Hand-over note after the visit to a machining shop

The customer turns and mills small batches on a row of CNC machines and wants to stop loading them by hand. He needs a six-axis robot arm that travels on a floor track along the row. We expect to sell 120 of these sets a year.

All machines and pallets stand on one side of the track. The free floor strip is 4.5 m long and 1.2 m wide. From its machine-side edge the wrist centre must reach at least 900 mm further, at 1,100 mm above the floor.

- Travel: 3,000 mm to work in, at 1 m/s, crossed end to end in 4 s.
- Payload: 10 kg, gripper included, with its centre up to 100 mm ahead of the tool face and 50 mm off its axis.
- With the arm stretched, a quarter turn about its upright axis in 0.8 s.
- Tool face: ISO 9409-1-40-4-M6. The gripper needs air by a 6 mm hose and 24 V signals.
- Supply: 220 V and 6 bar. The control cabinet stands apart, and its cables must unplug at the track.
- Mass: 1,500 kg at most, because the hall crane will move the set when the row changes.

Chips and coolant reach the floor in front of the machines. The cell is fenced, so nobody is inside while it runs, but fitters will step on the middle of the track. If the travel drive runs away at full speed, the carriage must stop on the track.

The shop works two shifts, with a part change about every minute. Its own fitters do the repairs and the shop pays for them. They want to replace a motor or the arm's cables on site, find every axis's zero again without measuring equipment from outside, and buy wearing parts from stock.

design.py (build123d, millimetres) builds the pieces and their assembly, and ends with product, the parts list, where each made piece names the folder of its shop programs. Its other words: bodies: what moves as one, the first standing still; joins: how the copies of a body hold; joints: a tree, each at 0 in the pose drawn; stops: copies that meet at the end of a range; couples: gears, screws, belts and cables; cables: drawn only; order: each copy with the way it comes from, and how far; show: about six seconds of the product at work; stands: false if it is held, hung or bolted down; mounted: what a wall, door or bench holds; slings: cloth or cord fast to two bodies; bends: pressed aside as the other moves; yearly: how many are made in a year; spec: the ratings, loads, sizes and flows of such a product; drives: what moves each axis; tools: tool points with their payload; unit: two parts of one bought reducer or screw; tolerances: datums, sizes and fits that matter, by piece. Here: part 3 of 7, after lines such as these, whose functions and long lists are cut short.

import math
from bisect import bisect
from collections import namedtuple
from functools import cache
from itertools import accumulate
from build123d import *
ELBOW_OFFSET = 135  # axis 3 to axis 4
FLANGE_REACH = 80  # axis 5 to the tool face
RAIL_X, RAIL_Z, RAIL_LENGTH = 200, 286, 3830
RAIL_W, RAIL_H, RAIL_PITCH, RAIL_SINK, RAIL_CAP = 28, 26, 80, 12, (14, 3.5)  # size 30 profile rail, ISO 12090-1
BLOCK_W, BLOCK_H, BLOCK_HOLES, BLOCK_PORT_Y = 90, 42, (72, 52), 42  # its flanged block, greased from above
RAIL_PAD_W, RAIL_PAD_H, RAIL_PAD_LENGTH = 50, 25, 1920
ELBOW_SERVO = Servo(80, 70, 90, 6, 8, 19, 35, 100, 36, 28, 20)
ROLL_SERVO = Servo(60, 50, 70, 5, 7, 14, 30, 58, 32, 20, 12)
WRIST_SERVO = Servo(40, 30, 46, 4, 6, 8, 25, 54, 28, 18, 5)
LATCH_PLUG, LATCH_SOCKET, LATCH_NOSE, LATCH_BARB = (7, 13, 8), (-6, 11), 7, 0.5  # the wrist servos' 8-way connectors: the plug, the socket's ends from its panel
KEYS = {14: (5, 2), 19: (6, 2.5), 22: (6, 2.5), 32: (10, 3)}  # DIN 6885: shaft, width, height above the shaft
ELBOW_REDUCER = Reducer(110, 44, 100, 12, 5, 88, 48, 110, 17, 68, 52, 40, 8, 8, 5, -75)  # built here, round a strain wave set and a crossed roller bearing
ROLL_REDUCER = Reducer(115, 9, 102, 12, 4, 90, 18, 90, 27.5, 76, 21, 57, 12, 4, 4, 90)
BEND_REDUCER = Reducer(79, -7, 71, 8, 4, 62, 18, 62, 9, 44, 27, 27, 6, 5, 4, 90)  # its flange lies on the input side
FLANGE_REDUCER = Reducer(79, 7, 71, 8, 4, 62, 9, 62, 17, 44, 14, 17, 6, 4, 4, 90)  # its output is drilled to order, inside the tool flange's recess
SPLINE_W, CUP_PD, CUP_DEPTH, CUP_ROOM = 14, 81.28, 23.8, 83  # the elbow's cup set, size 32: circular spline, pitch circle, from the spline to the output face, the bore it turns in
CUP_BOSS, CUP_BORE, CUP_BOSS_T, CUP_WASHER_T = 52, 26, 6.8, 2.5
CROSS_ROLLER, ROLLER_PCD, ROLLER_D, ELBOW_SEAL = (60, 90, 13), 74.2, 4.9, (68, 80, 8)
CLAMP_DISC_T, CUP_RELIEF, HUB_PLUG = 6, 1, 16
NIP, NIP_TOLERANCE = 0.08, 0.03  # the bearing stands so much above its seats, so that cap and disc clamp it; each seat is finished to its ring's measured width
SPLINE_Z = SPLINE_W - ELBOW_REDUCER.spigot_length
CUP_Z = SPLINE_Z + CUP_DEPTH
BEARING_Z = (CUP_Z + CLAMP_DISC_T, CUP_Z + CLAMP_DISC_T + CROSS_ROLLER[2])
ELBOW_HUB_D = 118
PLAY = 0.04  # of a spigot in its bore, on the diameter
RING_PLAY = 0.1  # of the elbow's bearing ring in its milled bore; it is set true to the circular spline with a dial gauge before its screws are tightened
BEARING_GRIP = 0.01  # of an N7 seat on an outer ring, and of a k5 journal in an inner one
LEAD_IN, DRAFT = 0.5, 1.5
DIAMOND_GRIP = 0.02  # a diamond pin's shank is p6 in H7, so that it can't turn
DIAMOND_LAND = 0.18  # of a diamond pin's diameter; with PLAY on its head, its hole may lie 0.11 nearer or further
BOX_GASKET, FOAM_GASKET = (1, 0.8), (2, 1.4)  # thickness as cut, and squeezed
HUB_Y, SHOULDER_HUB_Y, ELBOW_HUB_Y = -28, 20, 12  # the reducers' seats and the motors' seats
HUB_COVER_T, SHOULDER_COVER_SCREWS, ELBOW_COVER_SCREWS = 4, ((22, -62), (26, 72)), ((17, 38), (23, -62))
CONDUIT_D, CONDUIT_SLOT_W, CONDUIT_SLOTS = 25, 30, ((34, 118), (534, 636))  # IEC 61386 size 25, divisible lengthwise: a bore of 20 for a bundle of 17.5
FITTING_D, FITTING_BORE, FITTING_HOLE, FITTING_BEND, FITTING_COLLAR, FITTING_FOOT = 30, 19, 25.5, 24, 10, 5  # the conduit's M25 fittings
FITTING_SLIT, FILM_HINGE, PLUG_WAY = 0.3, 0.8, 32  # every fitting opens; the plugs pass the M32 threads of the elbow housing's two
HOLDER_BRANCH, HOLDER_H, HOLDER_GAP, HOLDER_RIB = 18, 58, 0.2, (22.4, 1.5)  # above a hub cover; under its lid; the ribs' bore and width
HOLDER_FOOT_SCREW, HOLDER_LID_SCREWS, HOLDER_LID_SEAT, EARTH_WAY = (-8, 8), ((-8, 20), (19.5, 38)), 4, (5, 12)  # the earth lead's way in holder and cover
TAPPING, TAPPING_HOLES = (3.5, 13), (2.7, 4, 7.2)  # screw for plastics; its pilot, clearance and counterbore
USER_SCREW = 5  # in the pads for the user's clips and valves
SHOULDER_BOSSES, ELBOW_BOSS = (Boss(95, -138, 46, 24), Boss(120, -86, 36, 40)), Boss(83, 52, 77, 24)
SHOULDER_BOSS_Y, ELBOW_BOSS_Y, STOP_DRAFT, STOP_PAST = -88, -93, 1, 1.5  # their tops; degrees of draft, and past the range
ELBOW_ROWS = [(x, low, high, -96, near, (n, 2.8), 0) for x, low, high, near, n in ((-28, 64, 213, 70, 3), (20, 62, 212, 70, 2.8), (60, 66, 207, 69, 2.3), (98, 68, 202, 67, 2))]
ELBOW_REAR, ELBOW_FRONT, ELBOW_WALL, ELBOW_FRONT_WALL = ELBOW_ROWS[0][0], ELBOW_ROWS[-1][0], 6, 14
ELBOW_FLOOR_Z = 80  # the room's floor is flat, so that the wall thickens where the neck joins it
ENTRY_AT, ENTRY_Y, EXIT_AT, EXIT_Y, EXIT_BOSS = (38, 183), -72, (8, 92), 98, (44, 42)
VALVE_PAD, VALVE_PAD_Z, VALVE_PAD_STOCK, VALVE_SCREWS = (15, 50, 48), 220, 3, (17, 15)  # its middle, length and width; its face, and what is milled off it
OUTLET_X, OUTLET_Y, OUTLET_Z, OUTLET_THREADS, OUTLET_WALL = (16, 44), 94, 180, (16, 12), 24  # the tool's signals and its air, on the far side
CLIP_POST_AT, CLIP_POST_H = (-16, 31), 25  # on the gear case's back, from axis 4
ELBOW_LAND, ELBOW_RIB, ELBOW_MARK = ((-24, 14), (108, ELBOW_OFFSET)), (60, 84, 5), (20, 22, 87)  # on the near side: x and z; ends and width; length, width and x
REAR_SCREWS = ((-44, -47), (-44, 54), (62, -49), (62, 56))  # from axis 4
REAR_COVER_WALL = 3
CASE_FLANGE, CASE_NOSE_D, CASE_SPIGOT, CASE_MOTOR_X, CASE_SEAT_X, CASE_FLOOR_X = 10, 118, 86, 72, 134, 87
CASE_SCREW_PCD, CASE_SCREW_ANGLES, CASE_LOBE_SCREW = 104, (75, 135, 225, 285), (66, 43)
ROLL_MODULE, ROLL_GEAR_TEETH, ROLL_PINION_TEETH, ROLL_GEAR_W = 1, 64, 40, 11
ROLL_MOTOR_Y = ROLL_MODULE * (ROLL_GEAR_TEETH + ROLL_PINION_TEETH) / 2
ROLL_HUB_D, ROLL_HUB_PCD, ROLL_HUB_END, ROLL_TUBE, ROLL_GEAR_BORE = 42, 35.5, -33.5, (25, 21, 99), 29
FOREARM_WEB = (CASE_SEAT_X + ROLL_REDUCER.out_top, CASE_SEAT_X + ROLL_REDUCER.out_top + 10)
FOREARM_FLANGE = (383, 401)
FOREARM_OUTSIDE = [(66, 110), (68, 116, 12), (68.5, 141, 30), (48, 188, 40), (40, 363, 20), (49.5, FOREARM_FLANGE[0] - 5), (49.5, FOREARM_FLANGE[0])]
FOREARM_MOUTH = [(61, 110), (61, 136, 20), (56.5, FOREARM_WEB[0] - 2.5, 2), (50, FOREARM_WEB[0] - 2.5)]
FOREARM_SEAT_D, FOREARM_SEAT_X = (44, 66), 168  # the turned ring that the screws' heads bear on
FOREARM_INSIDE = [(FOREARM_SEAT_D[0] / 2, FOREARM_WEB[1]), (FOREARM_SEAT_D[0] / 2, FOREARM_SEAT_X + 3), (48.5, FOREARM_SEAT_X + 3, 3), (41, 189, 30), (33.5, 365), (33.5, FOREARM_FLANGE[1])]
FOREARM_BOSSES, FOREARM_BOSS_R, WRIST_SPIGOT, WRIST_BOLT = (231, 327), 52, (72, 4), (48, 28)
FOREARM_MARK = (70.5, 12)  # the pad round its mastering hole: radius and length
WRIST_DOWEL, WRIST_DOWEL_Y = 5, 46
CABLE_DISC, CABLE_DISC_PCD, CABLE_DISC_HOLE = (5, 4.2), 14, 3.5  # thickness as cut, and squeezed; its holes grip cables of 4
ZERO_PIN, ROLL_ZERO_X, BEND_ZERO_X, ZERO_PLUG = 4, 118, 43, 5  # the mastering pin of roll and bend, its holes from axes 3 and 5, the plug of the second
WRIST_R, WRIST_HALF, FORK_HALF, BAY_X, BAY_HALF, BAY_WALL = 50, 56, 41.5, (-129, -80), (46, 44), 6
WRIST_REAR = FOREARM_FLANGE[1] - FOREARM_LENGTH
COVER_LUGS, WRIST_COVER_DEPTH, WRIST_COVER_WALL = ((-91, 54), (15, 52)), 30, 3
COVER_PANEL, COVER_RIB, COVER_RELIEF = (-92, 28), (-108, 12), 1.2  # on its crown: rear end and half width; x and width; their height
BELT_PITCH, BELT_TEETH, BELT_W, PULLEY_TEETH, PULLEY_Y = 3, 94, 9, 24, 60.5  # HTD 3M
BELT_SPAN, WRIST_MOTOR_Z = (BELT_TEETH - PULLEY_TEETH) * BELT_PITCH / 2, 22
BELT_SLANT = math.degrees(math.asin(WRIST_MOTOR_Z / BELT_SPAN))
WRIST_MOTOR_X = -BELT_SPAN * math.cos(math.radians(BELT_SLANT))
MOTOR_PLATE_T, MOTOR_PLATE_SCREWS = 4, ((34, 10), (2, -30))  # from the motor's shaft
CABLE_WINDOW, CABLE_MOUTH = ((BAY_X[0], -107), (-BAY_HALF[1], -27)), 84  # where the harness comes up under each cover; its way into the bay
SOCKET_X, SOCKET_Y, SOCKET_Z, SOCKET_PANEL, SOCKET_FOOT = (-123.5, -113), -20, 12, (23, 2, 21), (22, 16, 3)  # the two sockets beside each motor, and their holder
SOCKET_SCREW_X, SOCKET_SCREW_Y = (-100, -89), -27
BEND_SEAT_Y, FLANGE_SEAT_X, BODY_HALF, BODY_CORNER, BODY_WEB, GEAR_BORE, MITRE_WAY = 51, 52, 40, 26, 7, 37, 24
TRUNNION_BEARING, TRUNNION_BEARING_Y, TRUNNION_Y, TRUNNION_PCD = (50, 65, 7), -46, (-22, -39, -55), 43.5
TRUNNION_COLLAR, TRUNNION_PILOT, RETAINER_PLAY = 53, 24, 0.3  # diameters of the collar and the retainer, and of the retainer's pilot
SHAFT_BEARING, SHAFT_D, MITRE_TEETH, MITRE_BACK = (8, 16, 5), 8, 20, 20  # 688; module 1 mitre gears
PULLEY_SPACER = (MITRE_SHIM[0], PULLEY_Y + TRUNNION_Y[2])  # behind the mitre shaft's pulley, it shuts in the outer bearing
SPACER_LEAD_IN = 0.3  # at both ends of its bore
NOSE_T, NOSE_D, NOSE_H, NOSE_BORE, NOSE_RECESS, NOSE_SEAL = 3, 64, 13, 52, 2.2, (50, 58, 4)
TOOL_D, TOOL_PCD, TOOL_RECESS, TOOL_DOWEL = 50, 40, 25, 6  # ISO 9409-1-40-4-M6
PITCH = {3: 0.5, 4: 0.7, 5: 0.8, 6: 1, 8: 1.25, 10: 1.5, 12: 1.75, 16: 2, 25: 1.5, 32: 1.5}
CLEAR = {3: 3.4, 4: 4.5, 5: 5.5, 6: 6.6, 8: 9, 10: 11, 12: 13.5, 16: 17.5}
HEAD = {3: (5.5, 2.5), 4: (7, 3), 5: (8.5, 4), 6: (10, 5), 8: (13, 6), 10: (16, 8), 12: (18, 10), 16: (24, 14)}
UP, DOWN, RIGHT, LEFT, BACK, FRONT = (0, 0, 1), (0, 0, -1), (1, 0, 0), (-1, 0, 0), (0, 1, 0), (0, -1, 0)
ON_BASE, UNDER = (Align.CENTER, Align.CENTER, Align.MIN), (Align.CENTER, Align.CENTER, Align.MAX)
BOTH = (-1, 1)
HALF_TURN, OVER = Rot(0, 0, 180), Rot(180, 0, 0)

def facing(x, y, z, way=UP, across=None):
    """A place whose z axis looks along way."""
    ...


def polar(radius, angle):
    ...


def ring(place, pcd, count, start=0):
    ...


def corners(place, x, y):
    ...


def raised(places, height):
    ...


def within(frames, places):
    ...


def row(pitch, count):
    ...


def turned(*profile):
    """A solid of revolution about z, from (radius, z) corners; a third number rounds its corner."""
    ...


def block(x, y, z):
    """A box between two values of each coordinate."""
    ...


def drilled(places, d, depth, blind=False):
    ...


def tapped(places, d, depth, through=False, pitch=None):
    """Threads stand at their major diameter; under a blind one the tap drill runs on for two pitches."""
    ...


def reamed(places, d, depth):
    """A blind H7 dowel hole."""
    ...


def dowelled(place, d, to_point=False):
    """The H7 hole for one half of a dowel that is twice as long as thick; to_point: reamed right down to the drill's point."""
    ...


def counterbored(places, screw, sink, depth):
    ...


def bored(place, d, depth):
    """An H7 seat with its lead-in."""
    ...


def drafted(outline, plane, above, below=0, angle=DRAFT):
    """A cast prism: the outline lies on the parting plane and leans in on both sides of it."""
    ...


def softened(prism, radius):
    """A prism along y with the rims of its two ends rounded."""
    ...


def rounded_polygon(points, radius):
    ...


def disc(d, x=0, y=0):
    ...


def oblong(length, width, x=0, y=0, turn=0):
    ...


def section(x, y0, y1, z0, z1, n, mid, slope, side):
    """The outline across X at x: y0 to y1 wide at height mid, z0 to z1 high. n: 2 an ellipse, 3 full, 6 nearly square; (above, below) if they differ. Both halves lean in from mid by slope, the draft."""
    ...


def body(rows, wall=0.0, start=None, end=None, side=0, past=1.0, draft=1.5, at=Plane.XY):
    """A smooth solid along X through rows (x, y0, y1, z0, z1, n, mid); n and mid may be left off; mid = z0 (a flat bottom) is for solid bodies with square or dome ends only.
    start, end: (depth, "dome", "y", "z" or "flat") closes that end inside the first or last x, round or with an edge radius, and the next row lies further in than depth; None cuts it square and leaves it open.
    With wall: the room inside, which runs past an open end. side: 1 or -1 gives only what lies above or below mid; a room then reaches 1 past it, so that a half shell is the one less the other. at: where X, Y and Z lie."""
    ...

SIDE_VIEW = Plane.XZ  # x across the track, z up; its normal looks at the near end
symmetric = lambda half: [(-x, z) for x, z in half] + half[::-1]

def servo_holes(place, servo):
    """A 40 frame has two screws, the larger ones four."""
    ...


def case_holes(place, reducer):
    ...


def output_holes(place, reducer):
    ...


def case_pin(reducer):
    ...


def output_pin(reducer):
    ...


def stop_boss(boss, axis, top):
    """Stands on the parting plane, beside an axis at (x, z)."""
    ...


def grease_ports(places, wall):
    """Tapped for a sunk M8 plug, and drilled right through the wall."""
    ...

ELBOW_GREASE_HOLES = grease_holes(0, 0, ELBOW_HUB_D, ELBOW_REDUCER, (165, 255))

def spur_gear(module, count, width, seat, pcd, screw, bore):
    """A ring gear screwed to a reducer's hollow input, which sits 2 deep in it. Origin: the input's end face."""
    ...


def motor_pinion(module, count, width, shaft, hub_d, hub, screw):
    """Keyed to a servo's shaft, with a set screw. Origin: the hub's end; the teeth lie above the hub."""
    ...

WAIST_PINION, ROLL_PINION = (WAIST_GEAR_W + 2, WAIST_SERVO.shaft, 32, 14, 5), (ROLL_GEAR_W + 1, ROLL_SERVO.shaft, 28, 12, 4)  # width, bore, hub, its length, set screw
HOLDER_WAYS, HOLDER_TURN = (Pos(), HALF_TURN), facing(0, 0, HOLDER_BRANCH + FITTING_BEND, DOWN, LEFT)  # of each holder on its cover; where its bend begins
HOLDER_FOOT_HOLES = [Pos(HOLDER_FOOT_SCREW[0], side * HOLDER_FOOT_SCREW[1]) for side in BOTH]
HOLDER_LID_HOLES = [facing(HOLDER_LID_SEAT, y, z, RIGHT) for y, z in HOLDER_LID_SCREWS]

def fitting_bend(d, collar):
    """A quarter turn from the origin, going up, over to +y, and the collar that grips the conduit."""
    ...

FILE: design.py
@cache
def holder_body():
    """Both halves of a conduit's holder. The harness comes in on the joint's axis, where the conduit turns between the ribs, and leaves along the arm."""
    rib, width = HOLDER_RIB
    mouths = [Pos(0, 0, HOLDER_H), facing(0, FITTING_BEND + FITTING_COLLAR, HOLDER_BRANCH, BACK)]
    with BuildPart() as holder:
        add(turned((0, HOLDER_H), (FITTING_D / 2 - 1, HOLDER_H), (FITTING_D / 2, HOLDER_H - 3), (FITTING_D / 2, 0), (0, 0)))
        with Locations(HOLDER_LID_HOLES[1]):
            Cylinder(5.5, TAPPING[1] + 2, align=UNDER)
        with Locations(HOLDER_TURN):
            add(fitting_bend(FITTING_D - 4, FITTING_D))
            add(fitting_bend(FITTING_BORE, FITTING_BORE + 1), mode=Mode.SUBTRACT)
        drilled(mouths[:1], FITTING_BORE + 1, HOLDER_H - HOLDER_BRANCH - FITTING_BEND + 4)
        drilled(mouths, rib, 4 * width)
        drilled(raised(mouths, -width) + raised(mouths, -3.5 * width), CONDUIT_D + 0.4, 1.5 * width)  # for the conduit's last two ridges
        Box(EARTH_WAY[0], EARTH_WAY[0], HOLDER_H, align=ON_BASE, mode=Mode.SUBTRACT)
    return holder.part


@cache
def make_conduit_holder():
    """The half that is screwed to the hub cover, from inside."""
    with BuildPart() as holder:
        add(holder_body())
        split(bisect_by=Plane.YZ, keep=Keep.BOTTOM)
        drilled(within(HOLDER_FOOT_HOLES, [OVER]), TAPPING_HOLES[0], TAPPING[1] - HUB_COVER_T + 2)
        drilled(HOLDER_LID_HOLES, TAPPING_HOLES[0], FITTING_D)
    return holder.part

@cache
def make_holder_lid():
    """Closes the holder round the finished harness."""
    with BuildPart() as lid:
        add(holder_body())
        split(bisect_by=Plane.YZ, keep=Keep.TOP)
        Box(2 * FITTING_D, 2 * FITTING_D, 2 * HOLDER_GAP, mode=Mode.SUBTRACT)
        drilled(HOLDER_LID_HOLES, TAPPING_HOLES[1], HOLDER_LID_SEAT)
        drilled(raised(HOLDER_LID_HOLES, FITTING_D), TAPPING_HOLES[2], FITTING_D)
    return lid.part


# ================================================================ elbow
ELBOW_PLANE = Plane((0, 0, 0), x_dir=RIGHT, z_dir=FRONT)
ELBOW_SEAT, ELBOW_MOTOR_SEAT = facing(0, HUB_Y, 0, FRONT), facing(0, ELBOW_HUB_Y, 0, BACK)
ENTRY_PLACE, EXIT_PLACE = facing(ENTRY_AT[0], ENTRY_Y, ENTRY_AT[1], FRONT), facing(EXIT_AT[0], EXIT_Y, EXIT_AT[1], BACK)
ROLL_AXIS = facing(0, 0, ELBOW_OFFSET, RIGHT)  # its z runs along the forearm, its x toward the roll motor, its y up
ROLL_SEAT = Pos(0, 0, CASE_SEAT_X) * Rot(0, 0, 180 / ROLL_REDUCER.screws)
CASE_HOLES = [Pos(*polar(CASE_SCREW_PCD / 2, angle)) for angle in CASE_SCREW_ANGLES] + [Pos(CASE_LOBE_SCREW[0], side * CASE_LOBE_SCREW[1]) for side in BOTH]
REAR_HOLES = [facing(ELBOW_REAR, y, ELBOW_OFFSET + z, LEFT) for y, z in REAR_SCREWS]
SPLINE_HOLES = ring(Pos(), ELBOW_REDUCER.pcd, ELBOW_REDUCER.screws)
OUTLET_PLACES = [facing(x, OUTLET_Y, OUTLET_Z, BACK) for x in OUTLET_X]
CLIP_POST = facing(*CLIP_POST_AT, CASE_MOTOR_X, DOWN, FRONT)


def elbow_section(x, row, inset=0):
    _, low, high, far, near, n, mid = row
    return ELBOW_PLANE * section(x, low + inset, high - inset, far + inset, near - inset, n, mid, math.tan(math.radians(DRAFT)), 0)


def keyhole(grow, motor_grow):
    """The gear case's spigot with the roll motor beside it, seen along the forearm."""
    with BuildSketch() as outline:
        Circle(CASE_SPIGOT / 2 + grow)
        with Locations((ROLL_MOTOR_Y - 10, 0)):
            RectangleRounded(ROLL_SERVO.frame + 20 + 2 * motor_grow, ROLL_SERVO.frame + 2 * motor_grow, 7 + max(motor_grow, 0))
        fillet([v for v in outline.vertices() if abs(math.hypot(v.X, v.Y) - CASE_SPIGOT / 2 - grow) < 0.01 and v.X > 0], 9 - motor_grow)
    return outline.sketch


def elbow_body(stock=0):
    """The elbow housing's outside as it leaves the mould, parted at y = 0."""
    hub_r = ELBOW_HUB_D / 2
    with BuildSketch() as neck:
        with BuildLine():
            rim = [polar(hub_r - 3, angle) for angle in (150, 270, -12)]
            ThreePointArc(*rim)
            ThreePointArc(rim[-1], (67, 40), (90, 76))
            Polyline((90, 76), (90, 90), (-24, 90), (-24, 66), rim[0])
        make_face()
    with BuildPart() as housing:
        add(body(ELBOW_ROWS, at=ELBOW_PLANE, draft=DRAFT))
        add(softened(drafted(neck.sketch, SIDE_VIEW, -HUB_Y - 3, ELBOW_HUB_Y - 3), 3))
        add(drafted(disc(2 * hub_r + 1), SIDE_VIEW, stock - HUB_Y, ELBOW_HUB_Y + stock, 1))
        add(drafted(oblong(110, 58, ENTRY_AT[0] - 1, 152, 90), SIDE_VIEW.offset(6), stock - ENTRY_Y - 6))  # pad of the conduit's gland
        add(drafted(oblong(*EXIT_BOSS, *EXIT_AT), SIDE_VIEW.offset(-20), 0, EXIT_Y + stock - 20))
        add(drafted(oblong(OUTLET_X[1] - OUTLET_X[0] + 28, 28, sum(OUTLET_X) / 2, OUTLET_Z), SIDE_VIEW.offset(-40), 0, OUTLET_Y + stock - 40))
        add(drafted(oblong(ELBOW_MARK[1], ELBOW_MARK[0], ELBOW_MARK[2], ELBOW_OFFSET, 90), SIDE_VIEW.offset(50), 21, angle=5))  # zero mark of the roll axis
        (x0, x1), (z0, z1) = ELBOW_LAND
        add(drafted(rounded_polygon([(x0, z0), (x1, z0), (x1, z1), (x0, z1)], 3), SIDE_VIEW.offset(65), 6.2, angle=8))
        x0, x1, width = ELBOW_RIB
        add(drafted(oblong(x1 - x0, width, (x0 + x1) / 2, ELBOW_OFFSET), SIDE_VIEW.offset(64), 6, angle=8))
        add(stop_boss(ELBOW_BOSS, (0, 0), ELBOW_BOSS_Y))
        x, length, width = VALVE_PAD
        add(drafted(Pos(x, 0) * rounded_polygon(symmetric([(length / 2, 190), (length / 2, VALVE_PAD_Z + VALVE_PAD_STOCK)]), VALVE_PAD_STOCK), SIDE_VIEW, width / 2, width / 2))  # for the user's valves
    return housing.part


@cache
def elbow_room():
    """What the core leaves: the room, less its floor and the rear cover's bosses."""
    with BuildPart() as room:
        add(body(ELBOW_ROWS, ELBOW_WALL, at=ELBOW_PLANE, draft=DRAFT, past=7))
        add(block((ELBOW_FRONT - ELBOW_FRONT_WALL, 200), (-150, 150), (0, 300)), mode=Mode.SUBTRACT)
        add(block((-200, 200), (-150, 150), (0, ELBOW_FLOOR_Z)), mode=Mode.SUBTRACT)
        for hole in REAR_HOLES:
            outward = Vector(0, hole.position.Y, hole.position.Z - ELBOW_OFFSET).normalized()
            with BuildSketch(Plane(hole.position + Vector(16, 0, 0), x_dir=outward, z_dir=LEFT)):
                with Locations((5, 0)):
                    SlotCenterToCenter(10, 13)
            extrude(amount=25, mode=Mode.SUBTRACT)
    return room.part


@cache
def make_elbow_housing():
    """Heat-treated to T6. Origin: on the elbow axis, in the plane of the forearm."""
    front = ROLL_AXIS * Pos(0, 0, ELBOW_FRONT)
    with BuildPart() as housing:
        add(elbow_body())
        add(elbow_room(), mode=Mode.SUBTRACT)
        extrude(front * keyhole(0, 2), amount=-ELBOW_FRONT_WALL, mode=Mode.SUBTRACT)
        tapped(within([front], CASE_HOLES), 5, ELBOW_FRONT_WALL, through=True)
        tapped(REAR_HOLES, 4, 10)
        floor = ELBOW_SEAT * Pos(0, 0, -ELBOW_REDUCER.spigot_length)
        bored(ELBOW_SEAT, ELBOW_REDUCER.spigot, ELBOW_REDUCER.spigot_length)
        drilled([floor], CUP_ROOM, 3)
        bored(ELBOW_MOTOR_SEAT, ELBOW_SERVO.pilot, ELBOW_HUB_Y - HUB_Y)
        tapped(within([floor], SPLINE_HOLES), ELBOW_REDUCER.screw, 11)
        tapped(servo_holes(ELBOW_MOTOR_SEAT, ELBOW_SERVO), 6, 14)
        grease_ports(ELBOW_GREASE_HOLES, (ELBOW_HUB_D - ELBOW_SERVO.pilot) / 2)
        for place, depth in ((ENTRY_PLACE, 56), (EXIT_PLACE, 46)):
            tapped([place], PLUG_WAY, 12, through=True)
            drilled([place], PLUG_WAY - PITCH[PLUG_WAY], depth)
        for place, d in zip(OUTLET_PLACES, OUTLET_THREADS):
            tapped([place], d, OUTLET_WALL + 6, through=True)
        pad = Pos(VALVE_PAD[0], 0, VALVE_PAD_Z)
        with Locations(pad):
            Box(VALVE_PAD[1] + 2, VALVE_PAD[2] + 2, VALVE_PAD_STOCK + 1, align=ON_BASE, mode=Mode.SUBTRACT)
        tapped(corners(pad, *VALVE_SCREWS), USER_SCREW, 9)
    return housing.part


def eased(r, z0, z1):
    """The outline of a spigot from z0 to z1, with its lead-in at z0."""
    return [(r - LEAD_IN, z0), (r, z0 + math.copysign(LEAD_IN, z1 - z0)), (r, z1)]


BEARING_RING_OUTSIDE = eased((ELBOW_REDUCER.spigot - RING_PLAY) / 2, SPLINE_Z, BEARING_Z[1] - NIP)
BEARING_CAP_OUTSIDE = [*eased(ELBOW_REDUCER.body / 2, ELBOW_REDUCER.body_top, ELBOW_REDUCER.flange), (ELBOW_REDUCER.d / 2, ELBOW_REDUCER.flange), (ELBOW_REDUCER.d / 2, BEARING_Z[1])]
HUB_FLANGE = eased((ELBOW_REDUCER.out - PLAY) / 2, ELBOW_REDUCER.out_top, BEARING_Z[1])
HUB_JOURNAL = [*eased((CUP_BORE - PLAY) / 2, CUP_Z - 4, BEARING_Z[0] + NIP), *eased((CROSS_ROLLER[0] - BEARING_GRIP) / 2, BEARING_Z[0] + NIP, BEARING_Z[1])]
CLAMP_DISC_OUTSIDE = [(CUP_BOSS / 2, CUP_Z), (CUP_BOSS / 2, CUP_Z + CUP_RELIEF), (ELBOW_REDUCER.out / 2, CUP_Z + CUP_RELIEF), (ELBOW_REDUCER.out / 2, BEARING_Z[0])]
CUP_WASHER_Z = CUP_Z - CUP_BOSS_T - CUP_WASHER_T


@cache
def make_bearing_ring():
    """Centred in the circular spline's bore in the housing, it holds the elbow's bearing beyond the cup. Origin: the reducer's, as of the next four."""
    top = Pos(0, 0, BEARING_Z[1] - NIP)
    with BuildPart() as spacer:
        add(turned((CUP_ROOM / 2, SPLINE_Z), *BEARING_RING_OUTSIDE, (CUP_ROOM / 2, BEARING_Z[1] - NIP)))
        bored(top, CROSS_ROLLER[1], CROSS_ROLLER[2] - NIP)
        drilled(within([top], SPLINE_HOLES), CLEAR[ELBOW_REDUCER.screw], BEARING_Z[1] - SPLINE_Z)
    return spacer.part


@cache
def make_bearing_cap():
    """Presses the bearing's split outer ring shut, and carries the hub's seal."""
    flange, thickness = Pos(0, 0, ELBOW_REDUCER.flange), ELBOW_REDUCER.flange - BEARING_Z[1]
    with BuildPart() as cap:
        add(turned((0, ELBOW_REDUCER.body_top), *BEARING_CAP_OUTSIDE, (0, BEARING_Z[1])))
        bored(Pos(0, 0, ELBOW_REDUCER.body_top), ELBOW_SEAL[1], ELBOW_REDUCER.body_top - BEARING_Z[1])
        drilled(within([flange], SPLINE_HOLES), CLEAR[ELBOW_REDUCER.screw], thickness)
        drilled([flange * case_pin(ELBOW_REDUCER)], ELBOW_REDUCER.pin, thickness)  # takes the mastering pin
    return cap.part


@cache
def make_elbow_hub():
    """The cup is screwed to one end of its threads, the lower arm to the other. The plug in its middle drains the cup, and gives a key the way to the motor's end screw."""
    top = Pos(0, 0, ELBOW_REDUCER.out_top)
    with BuildPart() as hub:
        add(turned((0, HUB_JOURNAL[0][1]), *HUB_JOURNAL, *HUB_FLANGE[::-1], (0, ELBOW_REDUCER.out_top)))
        tapped(output_holes(top, ELBOW_REDUCER), ELBOW_REDUCER.out_screw, ELBOW_REDUCER.out_top - BEARING_Z[0], through=True)
        tapped([top], HUB_PLUG, HUB_PLUG + 3, through=True)
        Hole((HUB_PLUG - PITCH[HUB_PLUG]) / 2)
        dowelled(output_pin(ELBOW_REDUCER), ELBOW_REDUCER.pin)
    return hub.part


@cache
def make_clamp_disc():
    """Between cup and hub, it clamps the bearing's inner ring."""
    with BuildPart() as clamp:
        add(turned((CUP_BORE / 2, CUP_Z), *CLAMP_DISC_OUTSIDE, (CUP_BORE / 2, BEARING_Z[0])))
        drilled(output_holes(Pos(0, 0, BEARING_Z[0]), ELBOW_REDUCER), CLEAR[ELBOW_REDUCER.out_screw], CLAMP_DISC_T)
    return clamp.part


@cache
def make_cup_washer():
    """Spreads the screws' load over the cup's boss."""
    with BuildPart() as washer:
        with BuildSketch(Plane.XY.offset(CUP_WASHER_Z)):
            Circle(CUP_BOSS / 2)
            Circle(CUP_BORE / 2, mode=Mode.SUBTRACT)
        extrude(amount=CUP_WASHER_T)
        drilled(output_holes(Pos(0, 0, CUP_Z - CUP_BOSS_T), ELBOW_REDUCER), CLEAR[ELBOW_REDUCER.out_screw], CUP_WASHER_T)
    return washer.part


REAR_COVER_SIDE = [(ELBOW_REAR, 50), (-49, 50), (-43, 168), (-37, 172), (-31, 225), (ELBOW_REAR, 225)]


def rear_rim(spare=0):
    """Where the rear cover's wall meets the housing."""
    return Face(elbow_section(ELBOW_REAR, ELBOW_ROWS[0], -spare), [elbow_section(ELBOW_REAR, ELBOW_ROWS[0], REAR_COVER_WALL + spare)])


@cache
def make_rear_gasket():
    with BuildPart() as gasket:
        extrude(rear_rim(), amount=FOAM_GASKET[0], dir=LEFT)
    return gasket.part


@cache
def make_rear_cover():
    """Stands on its screw bosses, while its wall squeezes the gasket. Origin: the elbow housing's."""

    def shell(inset):
        with BuildPart() as solid:
            add(Solid.make_loft([elbow_section(x, ELBOW_ROWS[0], inset + lean) for x, lean in ((ELBOW_REAR, 0), (-52, 5))], ruled=True))
            with BuildSketch(SIDE_VIEW):
                Polygon(*[(x + inset * (x < ELBOW_REAR) + 5 * (x == ELBOW_REAR), z) for x, z in REAR_COVER_SIDE[::-1]], align=None)
            extrude(amount=150, both=True, mode=Mode.INTERSECT)
        return solid.part

    with BuildPart() as cover:
        add(shell(REAR_COVER_WALL))
        with Locations(*REAR_HOLES):
            Cylinder(6.5, 30, align=ON_BASE, mode=Mode.SUBTRACT)
        room = cover.part
        add(shell(0), mode=Mode.REPLACE)
        add(room, mode=Mode.SUBTRACT)
        extrude(rear_rim(0.8), amount=FOAM_GASKET[1], dir=LEFT, mode=Mode.SUBTRACT)
        counterbored(raised(REAR_HOLES, 30), 4, 27, 30)
    return cover.part


@cache
def make_roll_gear_case():
    """Holds the roll reducer in its nose and the roll motor on its back, with the spur gears between them. z: from the elbow axis."""
    flange, motor = ELBOW_FRONT + CASE_FLANGE, facing(ROLL_MOTOR_Y, 0, CASE_MOTOR_X, DOWN)
    with BuildPart() as case:
        extrude(ROLL_AXIS.inverse() * Face(elbow_section(ELBOW_FRONT, ELBOW_ROWS[-1])), amount=CASE_FLANGE, dir=UP)
        add(turned((0, flange), (CASE_NOSE_D / 2, flange), (CASE_NOSE_D / 2, CASE_SEAT_X), (0, CASE_SEAT_X)))
        extrude(Pos(0, 0, CASE_MOTOR_X) * keyhole(-PLAY / 2, 0), amount=ELBOW_FRONT - CASE_MOTOR_X)
        bored(Pos(0, 0, CASE_SEAT_X), ROLL_REDUCER.spigot, ROLL_REDUCER.spigot_length + 0.5)
        drilled([Pos(0, 0, CASE_SEAT_X)], ROLL_MODULE * (ROLL_GEAR_TEETH + 6), CASE_SEAT_X - CASE_FLOOR_X)
        bored(motor, ROLL_SERVO.pilot, ROLL_SERVO.shaft_length + 2)
        bored(facing(0, 0, CASE_MOTOR_X, DOWN), 35, 7)  # seat of the tube's seal
        Hole(ROLL_TUBE[0] / 2 + 2)
        tapped(case_holes(ROLL_SEAT, ROLL_REDUCER), 4, 9)
        dowelled(ROLL_SEAT * case_pin(ROLL_REDUCER), ROLL_REDUCER.pin)
        dowelled(facing(-CASE_NOSE_D / 2, 0, ROLL_ZERO_X, LEFT), ZERO_PIN, to_point=True)
        tapped(servo_holes(motor, ROLL_SERVO) + [CLIP_POST], 5, 10)
        counterbored(raised(CASE_HOLES, CASE_SEAT_X), 5, CASE_SEAT_X - flange, CASE_SEAT_X - ELBOW_FRONT)
    return case.part


@cache
def make_roll_gear():
    return spur_gear(ROLL_MODULE, ROLL_GEAR_TEETH, ROLL_GEAR_W, ROLL_HUB_D, ROLL_HUB_PCD, 3, ROLL_GEAR_BORE)


@cache
def make_roll_pinion():
    return motor_pinion(ROLL_MODULE, ROLL_PINION_TEETH, *ROLL_PINION)


# ================================================================ forearm and wrist
LEVEL = Plane((0, 0, 0), x_dir=RIGHT, z_dir=BACK)  # the forearm's parting plane: its own z runs along it, its y is up
CABLE_DISC_HOLES = ring(Pos(), CABLE_DISC_PCD, 4)


def wrist_flange():
    """The joint face of forearm and wrist: a round with a lug for each screw, and draft toward top and bottom."""
    y, z = WRIST_BOLT
    lug, low, high = [Vector(y, z) + Vector(*polar(WRIST_HALF - y, angle)) for angle in (32, 2, 62)]
    crown = Vector(*polar(WRIST_R, 70))
    with BuildSketch() as outline:
        with BuildLine():
            Polyline((0, 0), (WRIST_HALF + 0.9, 0), low)
            ThreePointArc(low, lug, high)
            Line(high, crown)
            ThreePointArc(crown, polar(WRIST_R, 80), (0, WRIST_R))
            Line((0, WRIST_R), (0, 0))
        make_face()
        mirror(about=Plane.YZ)
        mirror(about=Plane.XZ)
    return outline.sketch


def forearm_body():
    back, front = FOREARM_FLANGE
    with BuildPart() as forearm:
        add(turned((0, FOREARM_OUTSIDE[0][1]), *FOREARM_OUTSIDE, (0, back)))
        extrude(Pos(0, 0, back) * wrist_flange(), amount=front - back, dir=UP)
        (wide, near, _), (narrow, far, _) = FOREARM_OUTSIDE[3:5]
        rib = rounded_polygon([(-wide - 4.5, 10 - near), (-narrow - 4, -far - 8), (narrow + 4, -far - 8), (wide + 4.5, 10 - near)], 2)
        add(drafted(rib, LEVEL, 3, 3, 12))
        add(drafted(rounded_polygon([(-x, side * FOREARM_MARK[1] / 2 - ROLL_ZERO_X) for x, side in ((64, -1), (FOREARM_MARK[0], -1), (FOREARM_MARK[0], 1), (64, 1))], 2), LEVEL, 6, 6, 8))
        for z in FOREARM_BOSSES:  # seats for the user's hose clips
            add(drafted(oblong(22, 14, 0, -z), LEVEL.offset(30), FOREARM_BOSS_R - 30, angle=4))
    return forearm.part


@cache
def make_forearm():
    """Its z runs along the roll axis, from the elbow axis."""
    front = Pos(0, 0, FOREARM_FLANGE[1])
    with BuildPart() as forearm:
        add(forearm_body())
        for profile in (FOREARM_MOUTH, FOREARM_INSIDE):
            add(turned((0, profile[0][1]), *profile, (0, profile[-1][1])), mode=Mode.SUBTRACT)
        bored(facing(0, 0, FOREARM_MOUTH[-1][1], DOWN), ROLL_REDUCER.out, FOREARM_WEB[0] - FOREARM_MOUTH[-1][1])
        bored(facing(0, 0, FOREARM_WEB[0], DOWN), ROLL_TUBE[0], FOREARM_WEB[1] - FOREARM_WEB[0])
        with Locations((0, 0, FOREARM_SEAT_X)):
            Cylinder(FOREARM_SEAT_D[1] / 2, 4, align=ON_BASE, mode=Mode.SUBTRACT)
        drilled(output_holes(Pos(0, 0, FOREARM_SEAT_X), ROLL_REDUCER), CLEAR[4], FOREARM_SEAT_X - FOREARM_WEB[0])
        bored(front, WRIST_SPIGOT[0], WRIST_SPIGOT[1] + CABLE_DISC[1])
        tapped([facing(0, FOREARM_BOSS_R, z, BACK) for z in FOREARM_BOSSES], USER_SCREW, 7.5)
        drilled(corners(front, *WRIST_BOLT), CLEAR[6], FOREARM_FLANGE[1] - FOREARM_FLANGE[0])
        dowelled(Pos(0, 0, CASE_SEAT_X) * output_pin(ROLL_REDUCER) * OVER, ROLL_REDUCER.pin, to_point=True)
        dowelled(front * Pos(WRIST_DOWEL_Y, 0), WRIST_DOWEL, to_point=True)
        drilled([facing(-FOREARM_MARK[0] - 1, 0, ROLL_ZERO_X, LEFT)], ZERO_PIN, 13)
    return forearm.part


@cache
def make_cable_disc():
    """Squeezed between the forearm's shoulder and the wrist's spigot, it grips the four cables and keeps the roll's twist from their sockets. It is slit to each hole."""
    with BuildPart() as grommet:
        with BuildSketch():
            Circle(WRIST_SPIGOT[0] / 2 - 0.2)
            with Locations(*CABLE_DISC_HOLES):
                Circle(CABLE_DISC_HOLE / 2, mode=Mode.SUBTRACT)
            with PolarLocations(CABLE_DISC_PCD / 2, len(CABLE_DISC_HOLES)):
                Rectangle(WRIST_SPIGOT[0] / 2, FITTING_SLIT, align=(Align.MIN, Align.CENTER), mode=Mode.SUBTRACT)
        extrude(amount=CABLE_DISC[0])
    return grommet.part


WRIST_SIDES = [facing(0, -WRIST_HALF, 0, FRONT), facing(0, WRIST_HALF, 0, BACK)]  # near and far; on each, its motor lies at +y
WRIST_MOTOR_AT = Pos(WRIST_MOTOR_X, WRIST_MOTOR_Z)
WRIST_COVER_HOLES = [Pos(x, side * z) for x, z in COVER_LUGS for side in BOTH]
MOTOR_PLATE_HOLES = [Pos(x, y) for x, y in MOTOR_PLATE_SCREWS]
BEND_SEAT = facing(0, BEND_SEAT_Y, 0, BACK)
WRIST_JOINT = facing(WRIST_REAR, 0, 0, LEFT)
SOCKET_PLACES = [facing(x, SOCKET_Y, SOCKET_Z, BACK) for x in SOCKET_X]  # power, and encoder
SOCKET_HOLDER_HOLES = [Pos(x, SOCKET_SCREW_Y) for x in SOCKET_SCREW_X]
BEND_ZERO_HOLE = WRIST_SIDES[0] * Pos(BEND_ZERO_X, 0)


def wrist_side(rear, corner):
    """The outline of the wrist housing and its covers, seen along the bend axis."""
    with BuildSketch() as outline:
        with Locations((rear, 0)):
            Rectangle(-rear, 2 * WRIST_R, align=(Align.MIN, Align.CENTER))
        Circle(WRIST_R)
        fillet(outline.vertices().group_by(Axis.X)[0], corner)
    return outline.sketch


def wrist_lugs():
    with BuildSketch() as lugs:
        for x, z in COVER_LUGS:
            for side in BOTH:
                with BuildLine():
                    crown = [Vector(x, side * z) + Vector(*polar(5, side * angle)) for angle in (10, 90, 170)]
                    ThreePointArc(*crown)
                    Polyline(crown[-1], (x - 7, side * 42), (x + 7, side * 42), crown[0])
                make_face()
    return lugs.sketch


def wrist_body(stock=0):
    """The wrist housing's outside as it leaves the mould, parted at z = 0."""
    rear, front, half = BAY_X[0] - BAY_WALL, BAY_X[1] + BAY_WALL, WRIST_HALF + stock + 1.5
    plan = [(rear - 1, -half), (60, -half), (60, -FORK_HALF), (front + 0.5, -FORK_HALF), (front + 0.5, FORK_HALF), (60, FORK_HALF), (60, half), (rear - 1, half)]
    with BuildPart() as housing:
        extrude(SIDE_VIEW * (wrist_side(rear - 1, 6) + wrist_lugs()), amount=half, both=True)
        add(drafted(rounded_polygon(plan, 1.4), Plane.XY, WRIST_R + 10, WRIST_R + 10, 1), mode=Mode.INTERSECT)
        extrude(WRIST_JOINT * wrist_flange(), amount=rear + 3 - WRIST_REAR, dir=RIGHT)
    return housing.part


def wrist_core(beyond=0):
    """The motor bay, the windows that each motor goes in by and its cables come out of, and the cables' way from the forearm."""
    length = BAY_X[1] - BAY_X[0]
    with BuildPart() as core:
        with BuildSketch(SIDE_VIEW):
            with Locations((sum(BAY_X) / 2, 0)):
                RectangleRounded(length, 2 * BAY_HALF[1], 4)
        extrude(amount=BAY_HALF[0], both=True)
        for side in WRIST_SIDES:
            with BuildSketch(Plane(side).offset(2 + beyond)):
                with Locations((sum(BAY_X) / 2, BAY_HALF[1] / 2)):
                    RectangleRounded(length, BAY_HALF[1], 4)
                (x0, x1), (y0, y1) = CABLE_WINDOW
                with Locations(((x0 + x1) / 2, (y0 + y1) / 2)):
                    RectangleRounded(x1 - x0, y1 - y0, 4)
            extrude(amount=-14 - beyond)
        throat, bay = WRIST_SPIGOT[0] / 2 - 5, WRIST_REAR - BAY_X[0]
        with Locations(WRIST_JOINT):
            add(turned((0, WRIST_SPIGOT[1] + beyond), (throat, WRIST_SPIGOT[1] + beyond), (throat, 0), (CABLE_MOUTH / 2, bay), (CABLE_MOUTH / 2, bay - 5), (0, bay - 5)))
    return core.part


@cache
def make_wrist_housing():
    """Origin: the wrist centre."""
    spigot, length = WRIST_SPIGOT[0] / 2 - PLAY / 2, WRIST_SPIGOT[1]
    with BuildPart() as housing:
        add(wrist_body())
        Box(400, 2 * WRIST_HALF, 200, mode=Mode.INTERSECT)
        with Locations(WRIST_JOINT):
            add(turned((0, 0), (spigot, 0), (spigot, length - LEAD_IN), (spigot - LEAD_IN, length), (0, length)))
        add(wrist_core(), mode=Mode.SUBTRACT)
        tapped(corners(WRIST_JOINT, *WRIST_BOLT), 6, 14)
        dowelled(WRIST_JOINT * Pos(WRIST_DOWEL_Y, 0), WRIST_DOWEL)
        near, far = WRIST_SIDES
        bored(near, TRUNNION_BEARING[1] - BEARING_GRIP, WRIST_HALF + TRUNNION_BEARING_Y)
        drilled([near], TRUNNION_BEARING[1] - 2, WRIST_HALF - FORK_HALF)
        drilled([far], BEND_REDUCER.d + 1, WRIST_HALF - BEND_SEAT_Y)
        bored(BEND_SEAT, BEND_REDUCER.body, BEND_SEAT_Y - FORK_HALF)
        tapped(case_holes(BEND_SEAT, BEND_REDUCER), 4, BEND_SEAT_Y - FORK_HALF, through=True)
        dowelled(BEND_SEAT * OVER * case_pin(BEND_REDUCER) * OVER, BEND_REDUCER.pin)
        drilled([BEND_ZERO_HOLE], ZERO_PIN, WRIST_HALF - FORK_HALF)
        tapped([BEND_ZERO_HOLE], ZERO_PLUG, 6.5, through=True)
        drilled([BEND_ZERO_HOLE], ZERO_PLUG - PITCH[ZERO_PLUG], 8)
        tapped(within(WRIST_SIDES, SOCKET_HOLDER_HOLES), 3, 6)
        tapped(within(WRIST_SIDES, WRIST_COVER_HOLES), 4, 8)
        tapped(within([side * WRIST_MOTOR_AT for side in WRIST_SIDES], MOTOR_PLATE_HOLES), 4, WRIST_HALF - FORK_HALF, through=True)
    return housing.part


@cache
def make_motor_plate():
    """Slides in its slots to tighten the belt. Origin: on the motor's shaft."""
    with BuildPart() as plate:
        with BuildSketch():
            add(rounded_polygon([(-WRIST_SERVO.frame / 2, -38), (8, -38), (42, 0), (42, 22), (-WRIST_SERVO.frame / 2, 22)], 6))
            with Locations(*MOTOR_PLATE_HOLES):
                SlotCenterToCenter(3, CLEAR[4], rotation=-BELT_SLANT, mode=Mode.SUBTRACT)
        extrude(amount=MOTOR_PLATE_T)
        Hole(WRIST_SERVO.pilot / 2)
        tapped(servo_holes(Pos(0, 0, MOTOR_PLATE_T) * Rot(0, 0, 90), WRIST_SERVO), 4, MOTOR_PLATE_T, through=True)
    return plate.part


@cache
def make_socket_holder():
    """The harness's two sockets snap into its panel, where the motor's plugs are reached once the cover is off. Origin: the wrist cover's."""
    (length, t, height), (reach, width, foot) = SOCKET_PANEL, SOCKET_FOOT
    end, face = BAY_X[0] + length, SOCKET_Y + t
    with BuildPart() as holder:
        add(block((BAY_X[0], end), (SOCKET_Y, face), (0, height)))
        add(block((end - t, end), (face - width, face), (0, height)))
        add(block((end, end + reach), (face - width, face), (0, foot)))
        with Locations(*SOCKET_PLACES):
            Box(LATCH_PLUG[0] + 0.2, LATCH_PLUG[1] + 0.2, t, align=ON_BASE, mode=Mode.SUBTRACT)
        drilled(raised(SOCKET_HOLDER_HOLES, foot), CLEAR[3], foot)
    return holder.part


def wrist_rim(inset=0):
    with BuildSketch() as outline:
        add(wrist_side(BAY_X[0] - BAY_WALL + 1, 16))
        if inset:
            offset(amount=-inset)
    return outline.sketch


@cache
def make_wrist_gasket():
    with BuildPart() as gasket:
        extrude(wrist_rim(), amount=FOAM_GASKET[0], dir=UP)
        extrude(wrist_rim(WRIST_COVER_WALL), amount=FOAM_GASKET[0], dir=UP, mode=Mode.SUBTRACT)
    return gasket.part


@cache
def make_wrist_cover():
    """Stands on its lugs, while its wall squeezes the gasket. Origin: on the bend axis, in the housing's face."""
    crown = 15
    with BuildPart() as cover:
        extrude(wrist_rim(), amount=WRIST_COVER_DEPTH, dir=UP)
        fillet(cover.faces().sort_by(Axis.Z)[-1].edges(), crown)
        extrude(wrist_lugs(), amount=4, dir=UP)
        with BuildSketch(Plane.XY.offset(WRIST_COVER_DEPTH)):
            Rectangle(-COVER_PANEL[0], 2 * COVER_PANEL[1], align=(Align.MAX, Align.CENTER))
            Circle(COVER_PANEL[1])
            add(oblong(2 * COVER_PANEL[1], COVER_RIB[1], COVER_RIB[0], 0, 90))
        extrude(amount=COVER_RELIEF, taper=45)
        with BuildPart(mode=Mode.SUBTRACT) as room:
            extrude(wrist_rim(WRIST_COVER_WALL), amount=WRIST_COVER_DEPTH - WRIST_COVER_WALL, dir=UP)
            fillet(room.faces().sort_by(Axis.Z)[-1].edges(), crown - WRIST_COVER_WALL)
        extrude(wrist_rim(-0.3), amount=FOAM_GASKET[1], dir=UP, mode=Mode.SUBTRACT)
        drilled(raised(WRIST_COVER_HOLES, 4), CLEAR[4], 4)
    return cover.part


FLANGE_SEAT = facing(FLANGE_SEAT_X, 0, 0, RIGHT)
TRUNNION_SEAT = facing(0, TRUNNION_Y[1], 0, FRONT)
BEND_OUTPUT_Y = BEND_SEAT_Y - BEND_REDUCER.out_top

@cache
def make_wrist_body():
    """Swings in the fork, and holds the mitre gears and the flange reducer. Origin: the wrist centre."""
    far = facing(0, BODY_HALF, 0, BACK)
    with BuildPart() as wrist:
        with BuildSketch(SIDE_VIEW):
            Circle(BODY_HALF)
            Rectangle(FLANGE_SEAT_X, 2 * BODY_HALF, align=(Align.MIN, Align.CENTER))
        extrude(amount=BODY_HALF, both=True)
        with BuildSketch(Plane.YZ):
            RectangleRounded(2 * BODY_HALF + 2, 2 * BODY_HALF + 2, BODY_CORNER)
        extrude(amount=FLANGE_SEAT_X, both=True, mode=Mode.INTERSECT)
        bored(FLANGE_SEAT, FLANGE_REDUCER.spigot, FLANGE_REDUCER.spigot_length + 0.5)
        drilled([FLANGE_SEAT], FLANGE_REDUCER.out + 2, FLANGE_REDUCER.spigot_length + 9)
        drilled([FLANGE_SEAT], MITRE_WAY, FLANGE_SEAT_X)
        tapped(case_holes(FLANGE_SEAT, FLANGE_REDUCER), 4, 11)
        drilled([far], BEND_REDUCER.body + 2, BODY_HALF - BEND_SEAT_Y + BEND_REDUCER.body_top + 1)
        bored(far * Pos(0, 0, BEND_SEAT_Y - BEND_REDUCER.body_top - 1 - BODY_HALF), BEND_REDUCER.out, BEND_REDUCER.out_top - BEND_REDUCER.body_top - 1)
        drilled(output_holes(facing(0, BEND_OUTPUT_Y, 0, BACK), BEND_REDUCER), CLEAR[BEND_REDUCER.out_screw], BODY_WEB)
        drilled([facing(0, -BODY_HALF, 0, FRONT)], TRUNNION_BEARING[0] + 5, BODY_HALF + TRUNNION_Y[1])
        bored(TRUNNION_SEAT, GEAR_BORE, BEND_OUTPUT_Y - BODY_WEB - TRUNNION_Y[1])
        tapped(ring(TRUNNION_SEAT, TRUNNION_PCD, 4, 45), 3, 10)
        dowelled(FLANGE_SEAT * case_pin(FLANGE_REDUCER), FLANGE_REDUCER.pin)
        dowelled(BEND_SEAT * OVER * output_pin(BEND_REDUCER) * OVER, BEND_REDUCER.pin)
        dowelled(facing(BEND_ZERO_X, -BODY_HALF, 0, FRONT), ZERO_PIN)
    return wrist.part


TRUNNION_IN, TRUNNION_OUT = TRUNNION_Y[1] - TRUNNION_Y[0], TRUNNION_Y[1] - TRUNNION_Y[2]  # its ends, from its seat
JOURNAL_R = (TRUNNION_BEARING[0] + BEARING_GRIP) / 2
JOURNAL_ROOT = TRUNNION_Y[1] - TRUNNION_BEARING_Y
JOURNAL_END = JOURNAL_ROOT + TRUNNION_BEARING[2]
TRUNNION_JOURNAL = [*eased(TRUNNION_PILOT / 2, TRUNNION_OUT, JOURNAL_END), *eased(JOURNAL_R, JOURNAL_END, JOURNAL_ROOT), (TRUNNION_COLLAR / 2, JOURNAL_ROOT)]
TRUNNION_SPIGOT = [*eased((GEAR_BORE - PLAY) / 2, TRUNNION_IN, 0), (TRUNNION_COLLAR / 2, 0)]
TRUNNION_BORE, RETAINER_T = 14, TRUNNION_OUT - JOURNAL_END
TRUNNION_HOLES = ring(Pos(), TRUNNION_PCD, 4, 45)


@cache
def make_trunnion():
    """The wrist body's near journal. The mitre shaft runs inside it."""
    with BuildPart() as trunnion:
        add(turned((TRUNNION_BORE / 2, TRUNNION_OUT), *TRUNNION_JOURNAL, *TRUNNION_SPIGOT[::-1], (TRUNNION_BORE / 2, TRUNNION_IN)))
        for end in (Pos(0, 0, TRUNNION_OUT), facing(0, 0, TRUNNION_IN, DOWN)):
            bored(end, SHAFT_BEARING[1] - BEARING_GRIP, SHAFT_BEARING[2])
        drilled(raised(TRUNNION_HOLES, JOURNAL_END), CLEAR[3], JOURNAL_END)
    return trunnion.part


@cache
def make_bearing_retainer():
    """Under the trunnion's screws, it keeps the bearing's inner ring against the collar."""
    with BuildPart() as retainer:
        with BuildSketch():
            Circle(TRUNNION_COLLAR / 2)
            Circle((TRUNNION_PILOT + RETAINER_PLAY) / 2, mode=Mode.SUBTRACT)
        extrude(amount=RETAINER_T)
        drilled(raised(TRUNNION_HOLES, RETAINER_T), CLEAR[3], RETAINER_T)
    return retainer.part


PULLEY_HUB, PULLEY_LENGTH, MITRE_HUB, SHAFT_FLAT = 7.5, 20.2, 7.5, 0.5
MITRE_SHAFT_ENDS, MITRE_SHAFT_COLLAR = (8, PULLEY_Y + PULLEY_LENGTH), (SHAFT_BEARING[2] - TRUNNION_Y[0], -TRUNNION_Y[2] - SHAFT_BEARING[2])
MITRE_SHAFT_FLATS = ((MITRE_SHAFT_ENDS[0], MITRE_BACK), (PULLEY_Y, MITRE_SHAFT_ENDS[1]))
MITRE_COLLAR_D = 10
MITRE_JOURNAL_D, MITRE_JOURNAL_TOLERANCE = SHAFT_BEARING[0] + 0.007, 0.006  # ground to k5, and drawn at its upper limit
MITRE_JOURNALS = ((MITRE_SHAFT_COLLAR[0] - SHAFT_BEARING[2], MITRE_SHAFT_COLLAR[0]), (MITRE_SHAFT_COLLAR[1] + SHAFT_BEARING[2], MITRE_SHAFT_COLLAR[1]))  # each up to the collar


def mitre_shaft_ends(journal_d):
    """The outlines of the gear's end and the pulley's end: the hub's seat, a lead-in, the bearing's journal and the collar."""
    return [[*eased(SHAFT_D / 2, end, start), (journal_d / 2, start + math.copysign(LEAD_IN, collar - start)), (journal_d / 2, collar), (MITRE_COLLAR_D / 2, collar)]
            for end, (start, collar) in zip(MITRE_SHAFT_ENDS, MITRE_JOURNALS)]


@cache
def make_mitre_shaft():
    """z: from the wrist centre. A flat at each end takes a set screw."""
    gear_end, pulley_end = mitre_shaft_ends(MITRE_JOURNAL_D)
    with BuildPart() as shaft:
        add(turned((0, MITRE_SHAFT_ENDS[1]), *pulley_end, *gear_end[::-1], (0, MITRE_SHAFT_ENDS[0])))
        for span in MITRE_SHAFT_FLATS:
            add(block((SHAFT_D / 2 - SHAFT_FLAT, SHAFT_D), (-SHAFT_D, SHAFT_D), span), mode=Mode.SUBTRACT)
    return shaft.part


NOSE_OUTSIDE = [(NOSE_D / 2 - 2, NOSE_H), (NOSE_D / 2 - 0.5, NOSE_H - 4), (NOSE_D / 2 - 0.5, NOSE_T), (FLANGE_REDUCER.d / 2, NOSE_T), (FLANGE_REDUCER.d / 2, 0)]


@cache
def make_nose_ring():
    """Clamps the flange reducer and carries the tool flange's seal."""
    with BuildPart() as nose:
        add(turned((NOSE_BORE / 2, NOSE_H), *NOSE_OUTSIDE, (NOSE_BORE / 2, 0)))
        bored(Pos(0, 0, NOSE_H), NOSE_SEAL[1], NOSE_SEAL[2])
        bored(facing(0, 0, 0, DOWN), FLANGE_REDUCER.body, NOSE_RECESS)
        drilled(case_holes(Pos(0, 0, NOSE_T), FLANGE_REDUCER), CLEAR[4], NOSE_T)
        drilled([Pos(0, 0, NOSE_T) * case_pin(FLANGE_REDUCER)], FLANGE_REDUCER.pin, NOSE_T)  # the mastering gauge joins it to the tool's dowel hole
    return nose.part


TOOL_T = FLANGE_REACH - FLANGE_SEAT_X - FLANGE_REDUCER.out_top
TOOL_OUTSIDE = [(TOOL_D / 2 - LEAD_IN, TOOL_T), (TOOL_D / 2, TOOL_T - LEAD_IN), (TOOL_D / 2, LEAD_IN - 2), (TOOL_D / 2 - LEAD_IN, -2)]
TOOL_WEB = 4


@cache
def make_tool_flange():
    """ISO 9409-1-40-4-M6. Origin: on the reducer's output."""
    face = Pos(0, 0, TOOL_T)
    with BuildPart() as flange:
        add(turned((0, TOOL_T), *TOOL_OUTSIDE, (0, -2)))
        bored(facing(0, 0, -2, DOWN), FLANGE_REDUCER.out, 2)
        bored(face, TOOL_RECESS, TOOL_T - TOOL_WEB)
        drilled(output_holes(Pos(0, 0, TOOL_WEB), FLANGE_REDUCER), CLEAR[4], TOOL_WEB)
        tapped(ring(face, TOOL_PCD, 4, 45), 6, 9)
        reamed([face * Pos(0, TOOL_PCD / 2)], TOOL_DOWEL, 7)
        dowelled(Pos(0, 0, -FLANGE_REDUCER.out_top) * output_pin(FLANGE_REDUCER) * OVER, FLANGE_REDUCER.pin, to_point=True)
    return flange.part


# ================================================================ standard parts
def hexagon(across_flats):
    with BuildSketch() as outline:
        RegularPolygon(across_flats / 2, 6, major_radius=False)
    return outline.sketch


def shank(d, length):
    lead = min(0.12 * d, 0.6)
    return [(d / 2, lead - length), (d / 2 - lead, -length), (0, -length)]


@cache
def screw(standard):
    """ISO 4762 cap screws, ISO 7380 button heads, ISO 4017 hexagon bolts and ISO 4026 set screws, by their names."""
    kind, size = standard.split(" M")
    d, length = map(int, size.split("x"))
    head, key = HEAD[d]
    if kind == "ISO4017":
        height = 2 * d / 3
        return nut(d, head, height) + turned((0, height), (d / 2, height), *shank(d, length))
    if kind == "ISO4762":
        top, profile = d, [(head / 2 - d / 10, d), (head / 2, 0.9 * d), (head / 2, 0)]
    elif kind == "ISO7380":
        top, key, profile = 0.55 * d, key - 1, [(0.38 * d, 0.55 * d), (0.86 * d, 0.22 * d), (0.95 * d, 0.08 * d), (0.95 * d, 0)]
    else:
        top, key, profile = 0, d / 2, []
    with BuildPart() as part:
        add(turned((0, top), *profile, (d / 2, 0), *shank(d, length)))
        extrude(Pos(0, 0, top) * hexagon(key), amount=0.55 * (top or d), dir=DOWN, mode=Mode.SUBTRACT)
    return part.part


@cache
def tapping_screw(d, length):
    """Pan head, with a cross recess."""
    with BuildPart() as part:
        add(turned((0, 0.8 * d), (0.94 * d, 0.8 * d, 0.4 * d), (0.94 * d, 0), (d / 2, 0), (d / 2, 0.6 * d - length), (0.2 * d, -length), (0, -length)))
        with BuildSketch(Plane.XY.offset(0.8 * d)):
            Rectangle(d, d / 4)
            Rectangle(d / 4, d)
        extrude(amount=-d / 2, mode=Mode.SUBTRACT)
    return part.part


@cache
def nut(d, across_flats, height):
    corner, bevel = across_flats / math.sqrt(3), 0.062 * across_flats
    with BuildPart() as part:
        extrude(hexagon(across_flats), amount=height)
        add(turned((d / 2, 0), (across_flats / 2, 0), (corner + 0.01, bevel), (corner + 0.01, height - bevel), (across_flats / 2, height), (d / 2, height)), mode=Mode.INTERSECT)
    return part.part


def screw_heads(places, size):
    """Heads of the socket screws that hold a bought unit together."""
    with BuildSketch() as head:
        Circle(HEAD[size][0] / 2)
        RegularPolygon(HEAD[size][1] / 2, 6, major_radius=False, mode=Mode.SUBTRACT)
    return [place * Solid.extrude(head.face(), (0, 0, size)) for place in places]


@cache
def sleeve(bore, d, height):
    return turned((bore / 2, 0), (d / 2, 0), (d / 2, height), (bore / 2, height))


@cache
def dowel(d, length):
    return turned((0, 0), (0.4 * d, 0), (d / 2, d / 10), (d / 2, length - d / 10), (0.4 * d, length), (0, length))


@cache
def diamond_pin(d, shank_length, head_length):
    """Its round shank is pressed in. Its head is cut back to two lands, and locates along y only."""
    shank, r, top, land = (d + DIAMOND_GRIP) / 2, (d - PLAY) / 2, shank_length + head_length, DIAMOND_LAND * d / 2
    with BuildPart() as pin:
        add(turned((0, 0), (0.4 * d, 0), (shank, d / 10), (shank, shank_length), (r, shank_length), (r, top - d / 5), (0.4 * d, top), (0, top)))
        with BuildSketch(Plane.XY.offset(shank_length)):
            rim = math.sqrt(r ** 2 - land ** 2)
            Polygon((land, d), (land, rim), (0.35 * d, 0), (land, -rim), (land, -d), (d, -d), (d, d), align=None)
            mirror(about=Plane.YZ)
        extrude(amount=head_length, mode=Mode.SUBTRACT)
    return pin.part


def clocking_dowel(d):
    """Stands beside a spigot, with its x along the radius."""
    return diamond_pin(d, d, d)


def inner_ring(bore, d, width):
    return sleeve(bore, bore + (d - bore) / 3, width)


def outer_ring(bore, d, width):
    return sleeve(bore + (d - bore) / 3 + 0.4, d, width)


@cache
def make_pulley_spacer():
    with BuildPart() as spacer:
        add(sleeve(SHAFT_D, *PULLEY_SPACER))
        chamfer(spacer.edges().filter_by(GeomType.CIRCLE).group_by(SortBy.RADIUS)[0], SPACER_LEAD_IN)
    return spacer.part


@cache
def lip_seal(bore, d, width):
    """Its open side looks up."""
    wall = (d - bore) / 8
    return turned((bore / 2 + wall, 0), (d / 2, 0), (d / 2, width), (d / 2 - wall, width), (d / 2 - wall, width / 4), (bore / 2 + 2 * wall, width / 4), (bore / 2 + 1.5 * wall, 0.8 * width), (bore / 2, 0.7 * width), (bore / 2, 0.5 * width))


def key_on_shaft(shaft, z0, z1):
    """A round-ended parallel key on +x, between two heights."""
    width, height = KEYS[shaft]
    with BuildPart() as key:
        extrude(Plane.YZ.offset(shaft / 2 - 2 * height + 1) * oblong(z1 - z0, width, 0, (z0 + z1) / 2, 90), amount=3 * height - 1)
    return key.part


# ---------------------------------------------------------------- guides, stops, switches
def rail_section(play):
    wide, waist, high = RAIL_W / 2 + play, 10.25 + play, RAIL_H
    half = [(wide, -play), (wide, 0.45 * high), (waist, 0.58 * high), (waist, 0.68 * high), (wide, 0.8 * high), (wide, 0.95 * high + play), (wide - 1.3, high + play)]
    with BuildSketch(SIDE_VIEW) as outline:
        Polygon(*half, *[(-x, z) for x, z in half[::-1]], align=None)
    return outline.sketch


RAIL_HOLES = [facing(0, y, RAIL_H) for y in row(RAIL_PITCH, 2 * RAIL_PAD_LENGTH // RAIL_PITCH)]
BLOCK_THREADS = corners(Pos(0, 0, BLOCK_H), BLOCK_HOLES[0] / 2, BLOCK_HOLES[1] / 2)


@cache
def make_rail():
    with BuildPart() as rail:
        extrude(rail_section(0), amount=RAIL_LENGTH / 2, both=True)
        drilled(RAIL_HOLES, RAIL_CAP[0], RAIL_SINK)
        drilled(RAIL_HOLES, CLEAR[8], RAIL_H)
    return rail.part


@cache
def make_rail_cap():
    return turned((0, 0), (RAIL_CAP[0] / 2, 0), *shank(*RAIL_CAP))


@cache
def make_guide_block():
    with BuildPart() as guide:
        with Locations((0, 0, BLOCK_H)):
            Box(58, 70, BLOCK_H - 6, align=UNDER)
            Box(BLOCK_W, 70, 16, align=UNDER)
        with Locations((0, 0, 6)):
            Box(56, 97.4, BLOCK_H - 8, align=ON_BASE)  # end caps with their wipers
        with Locations((0, BLOCK_PORT_Y, BLOCK_H)):
            Cylinder(5, 2, align=UNDER)  # the grease port, which seals on the spacer
            Hole(1.5, 6)
        extrude(rail_section(0.05), amount=50, both=True, mode=Mode.SUBTRACT)
        tapped(BLOCK_THREADS, 10, 16, through=True)
    return guide.part
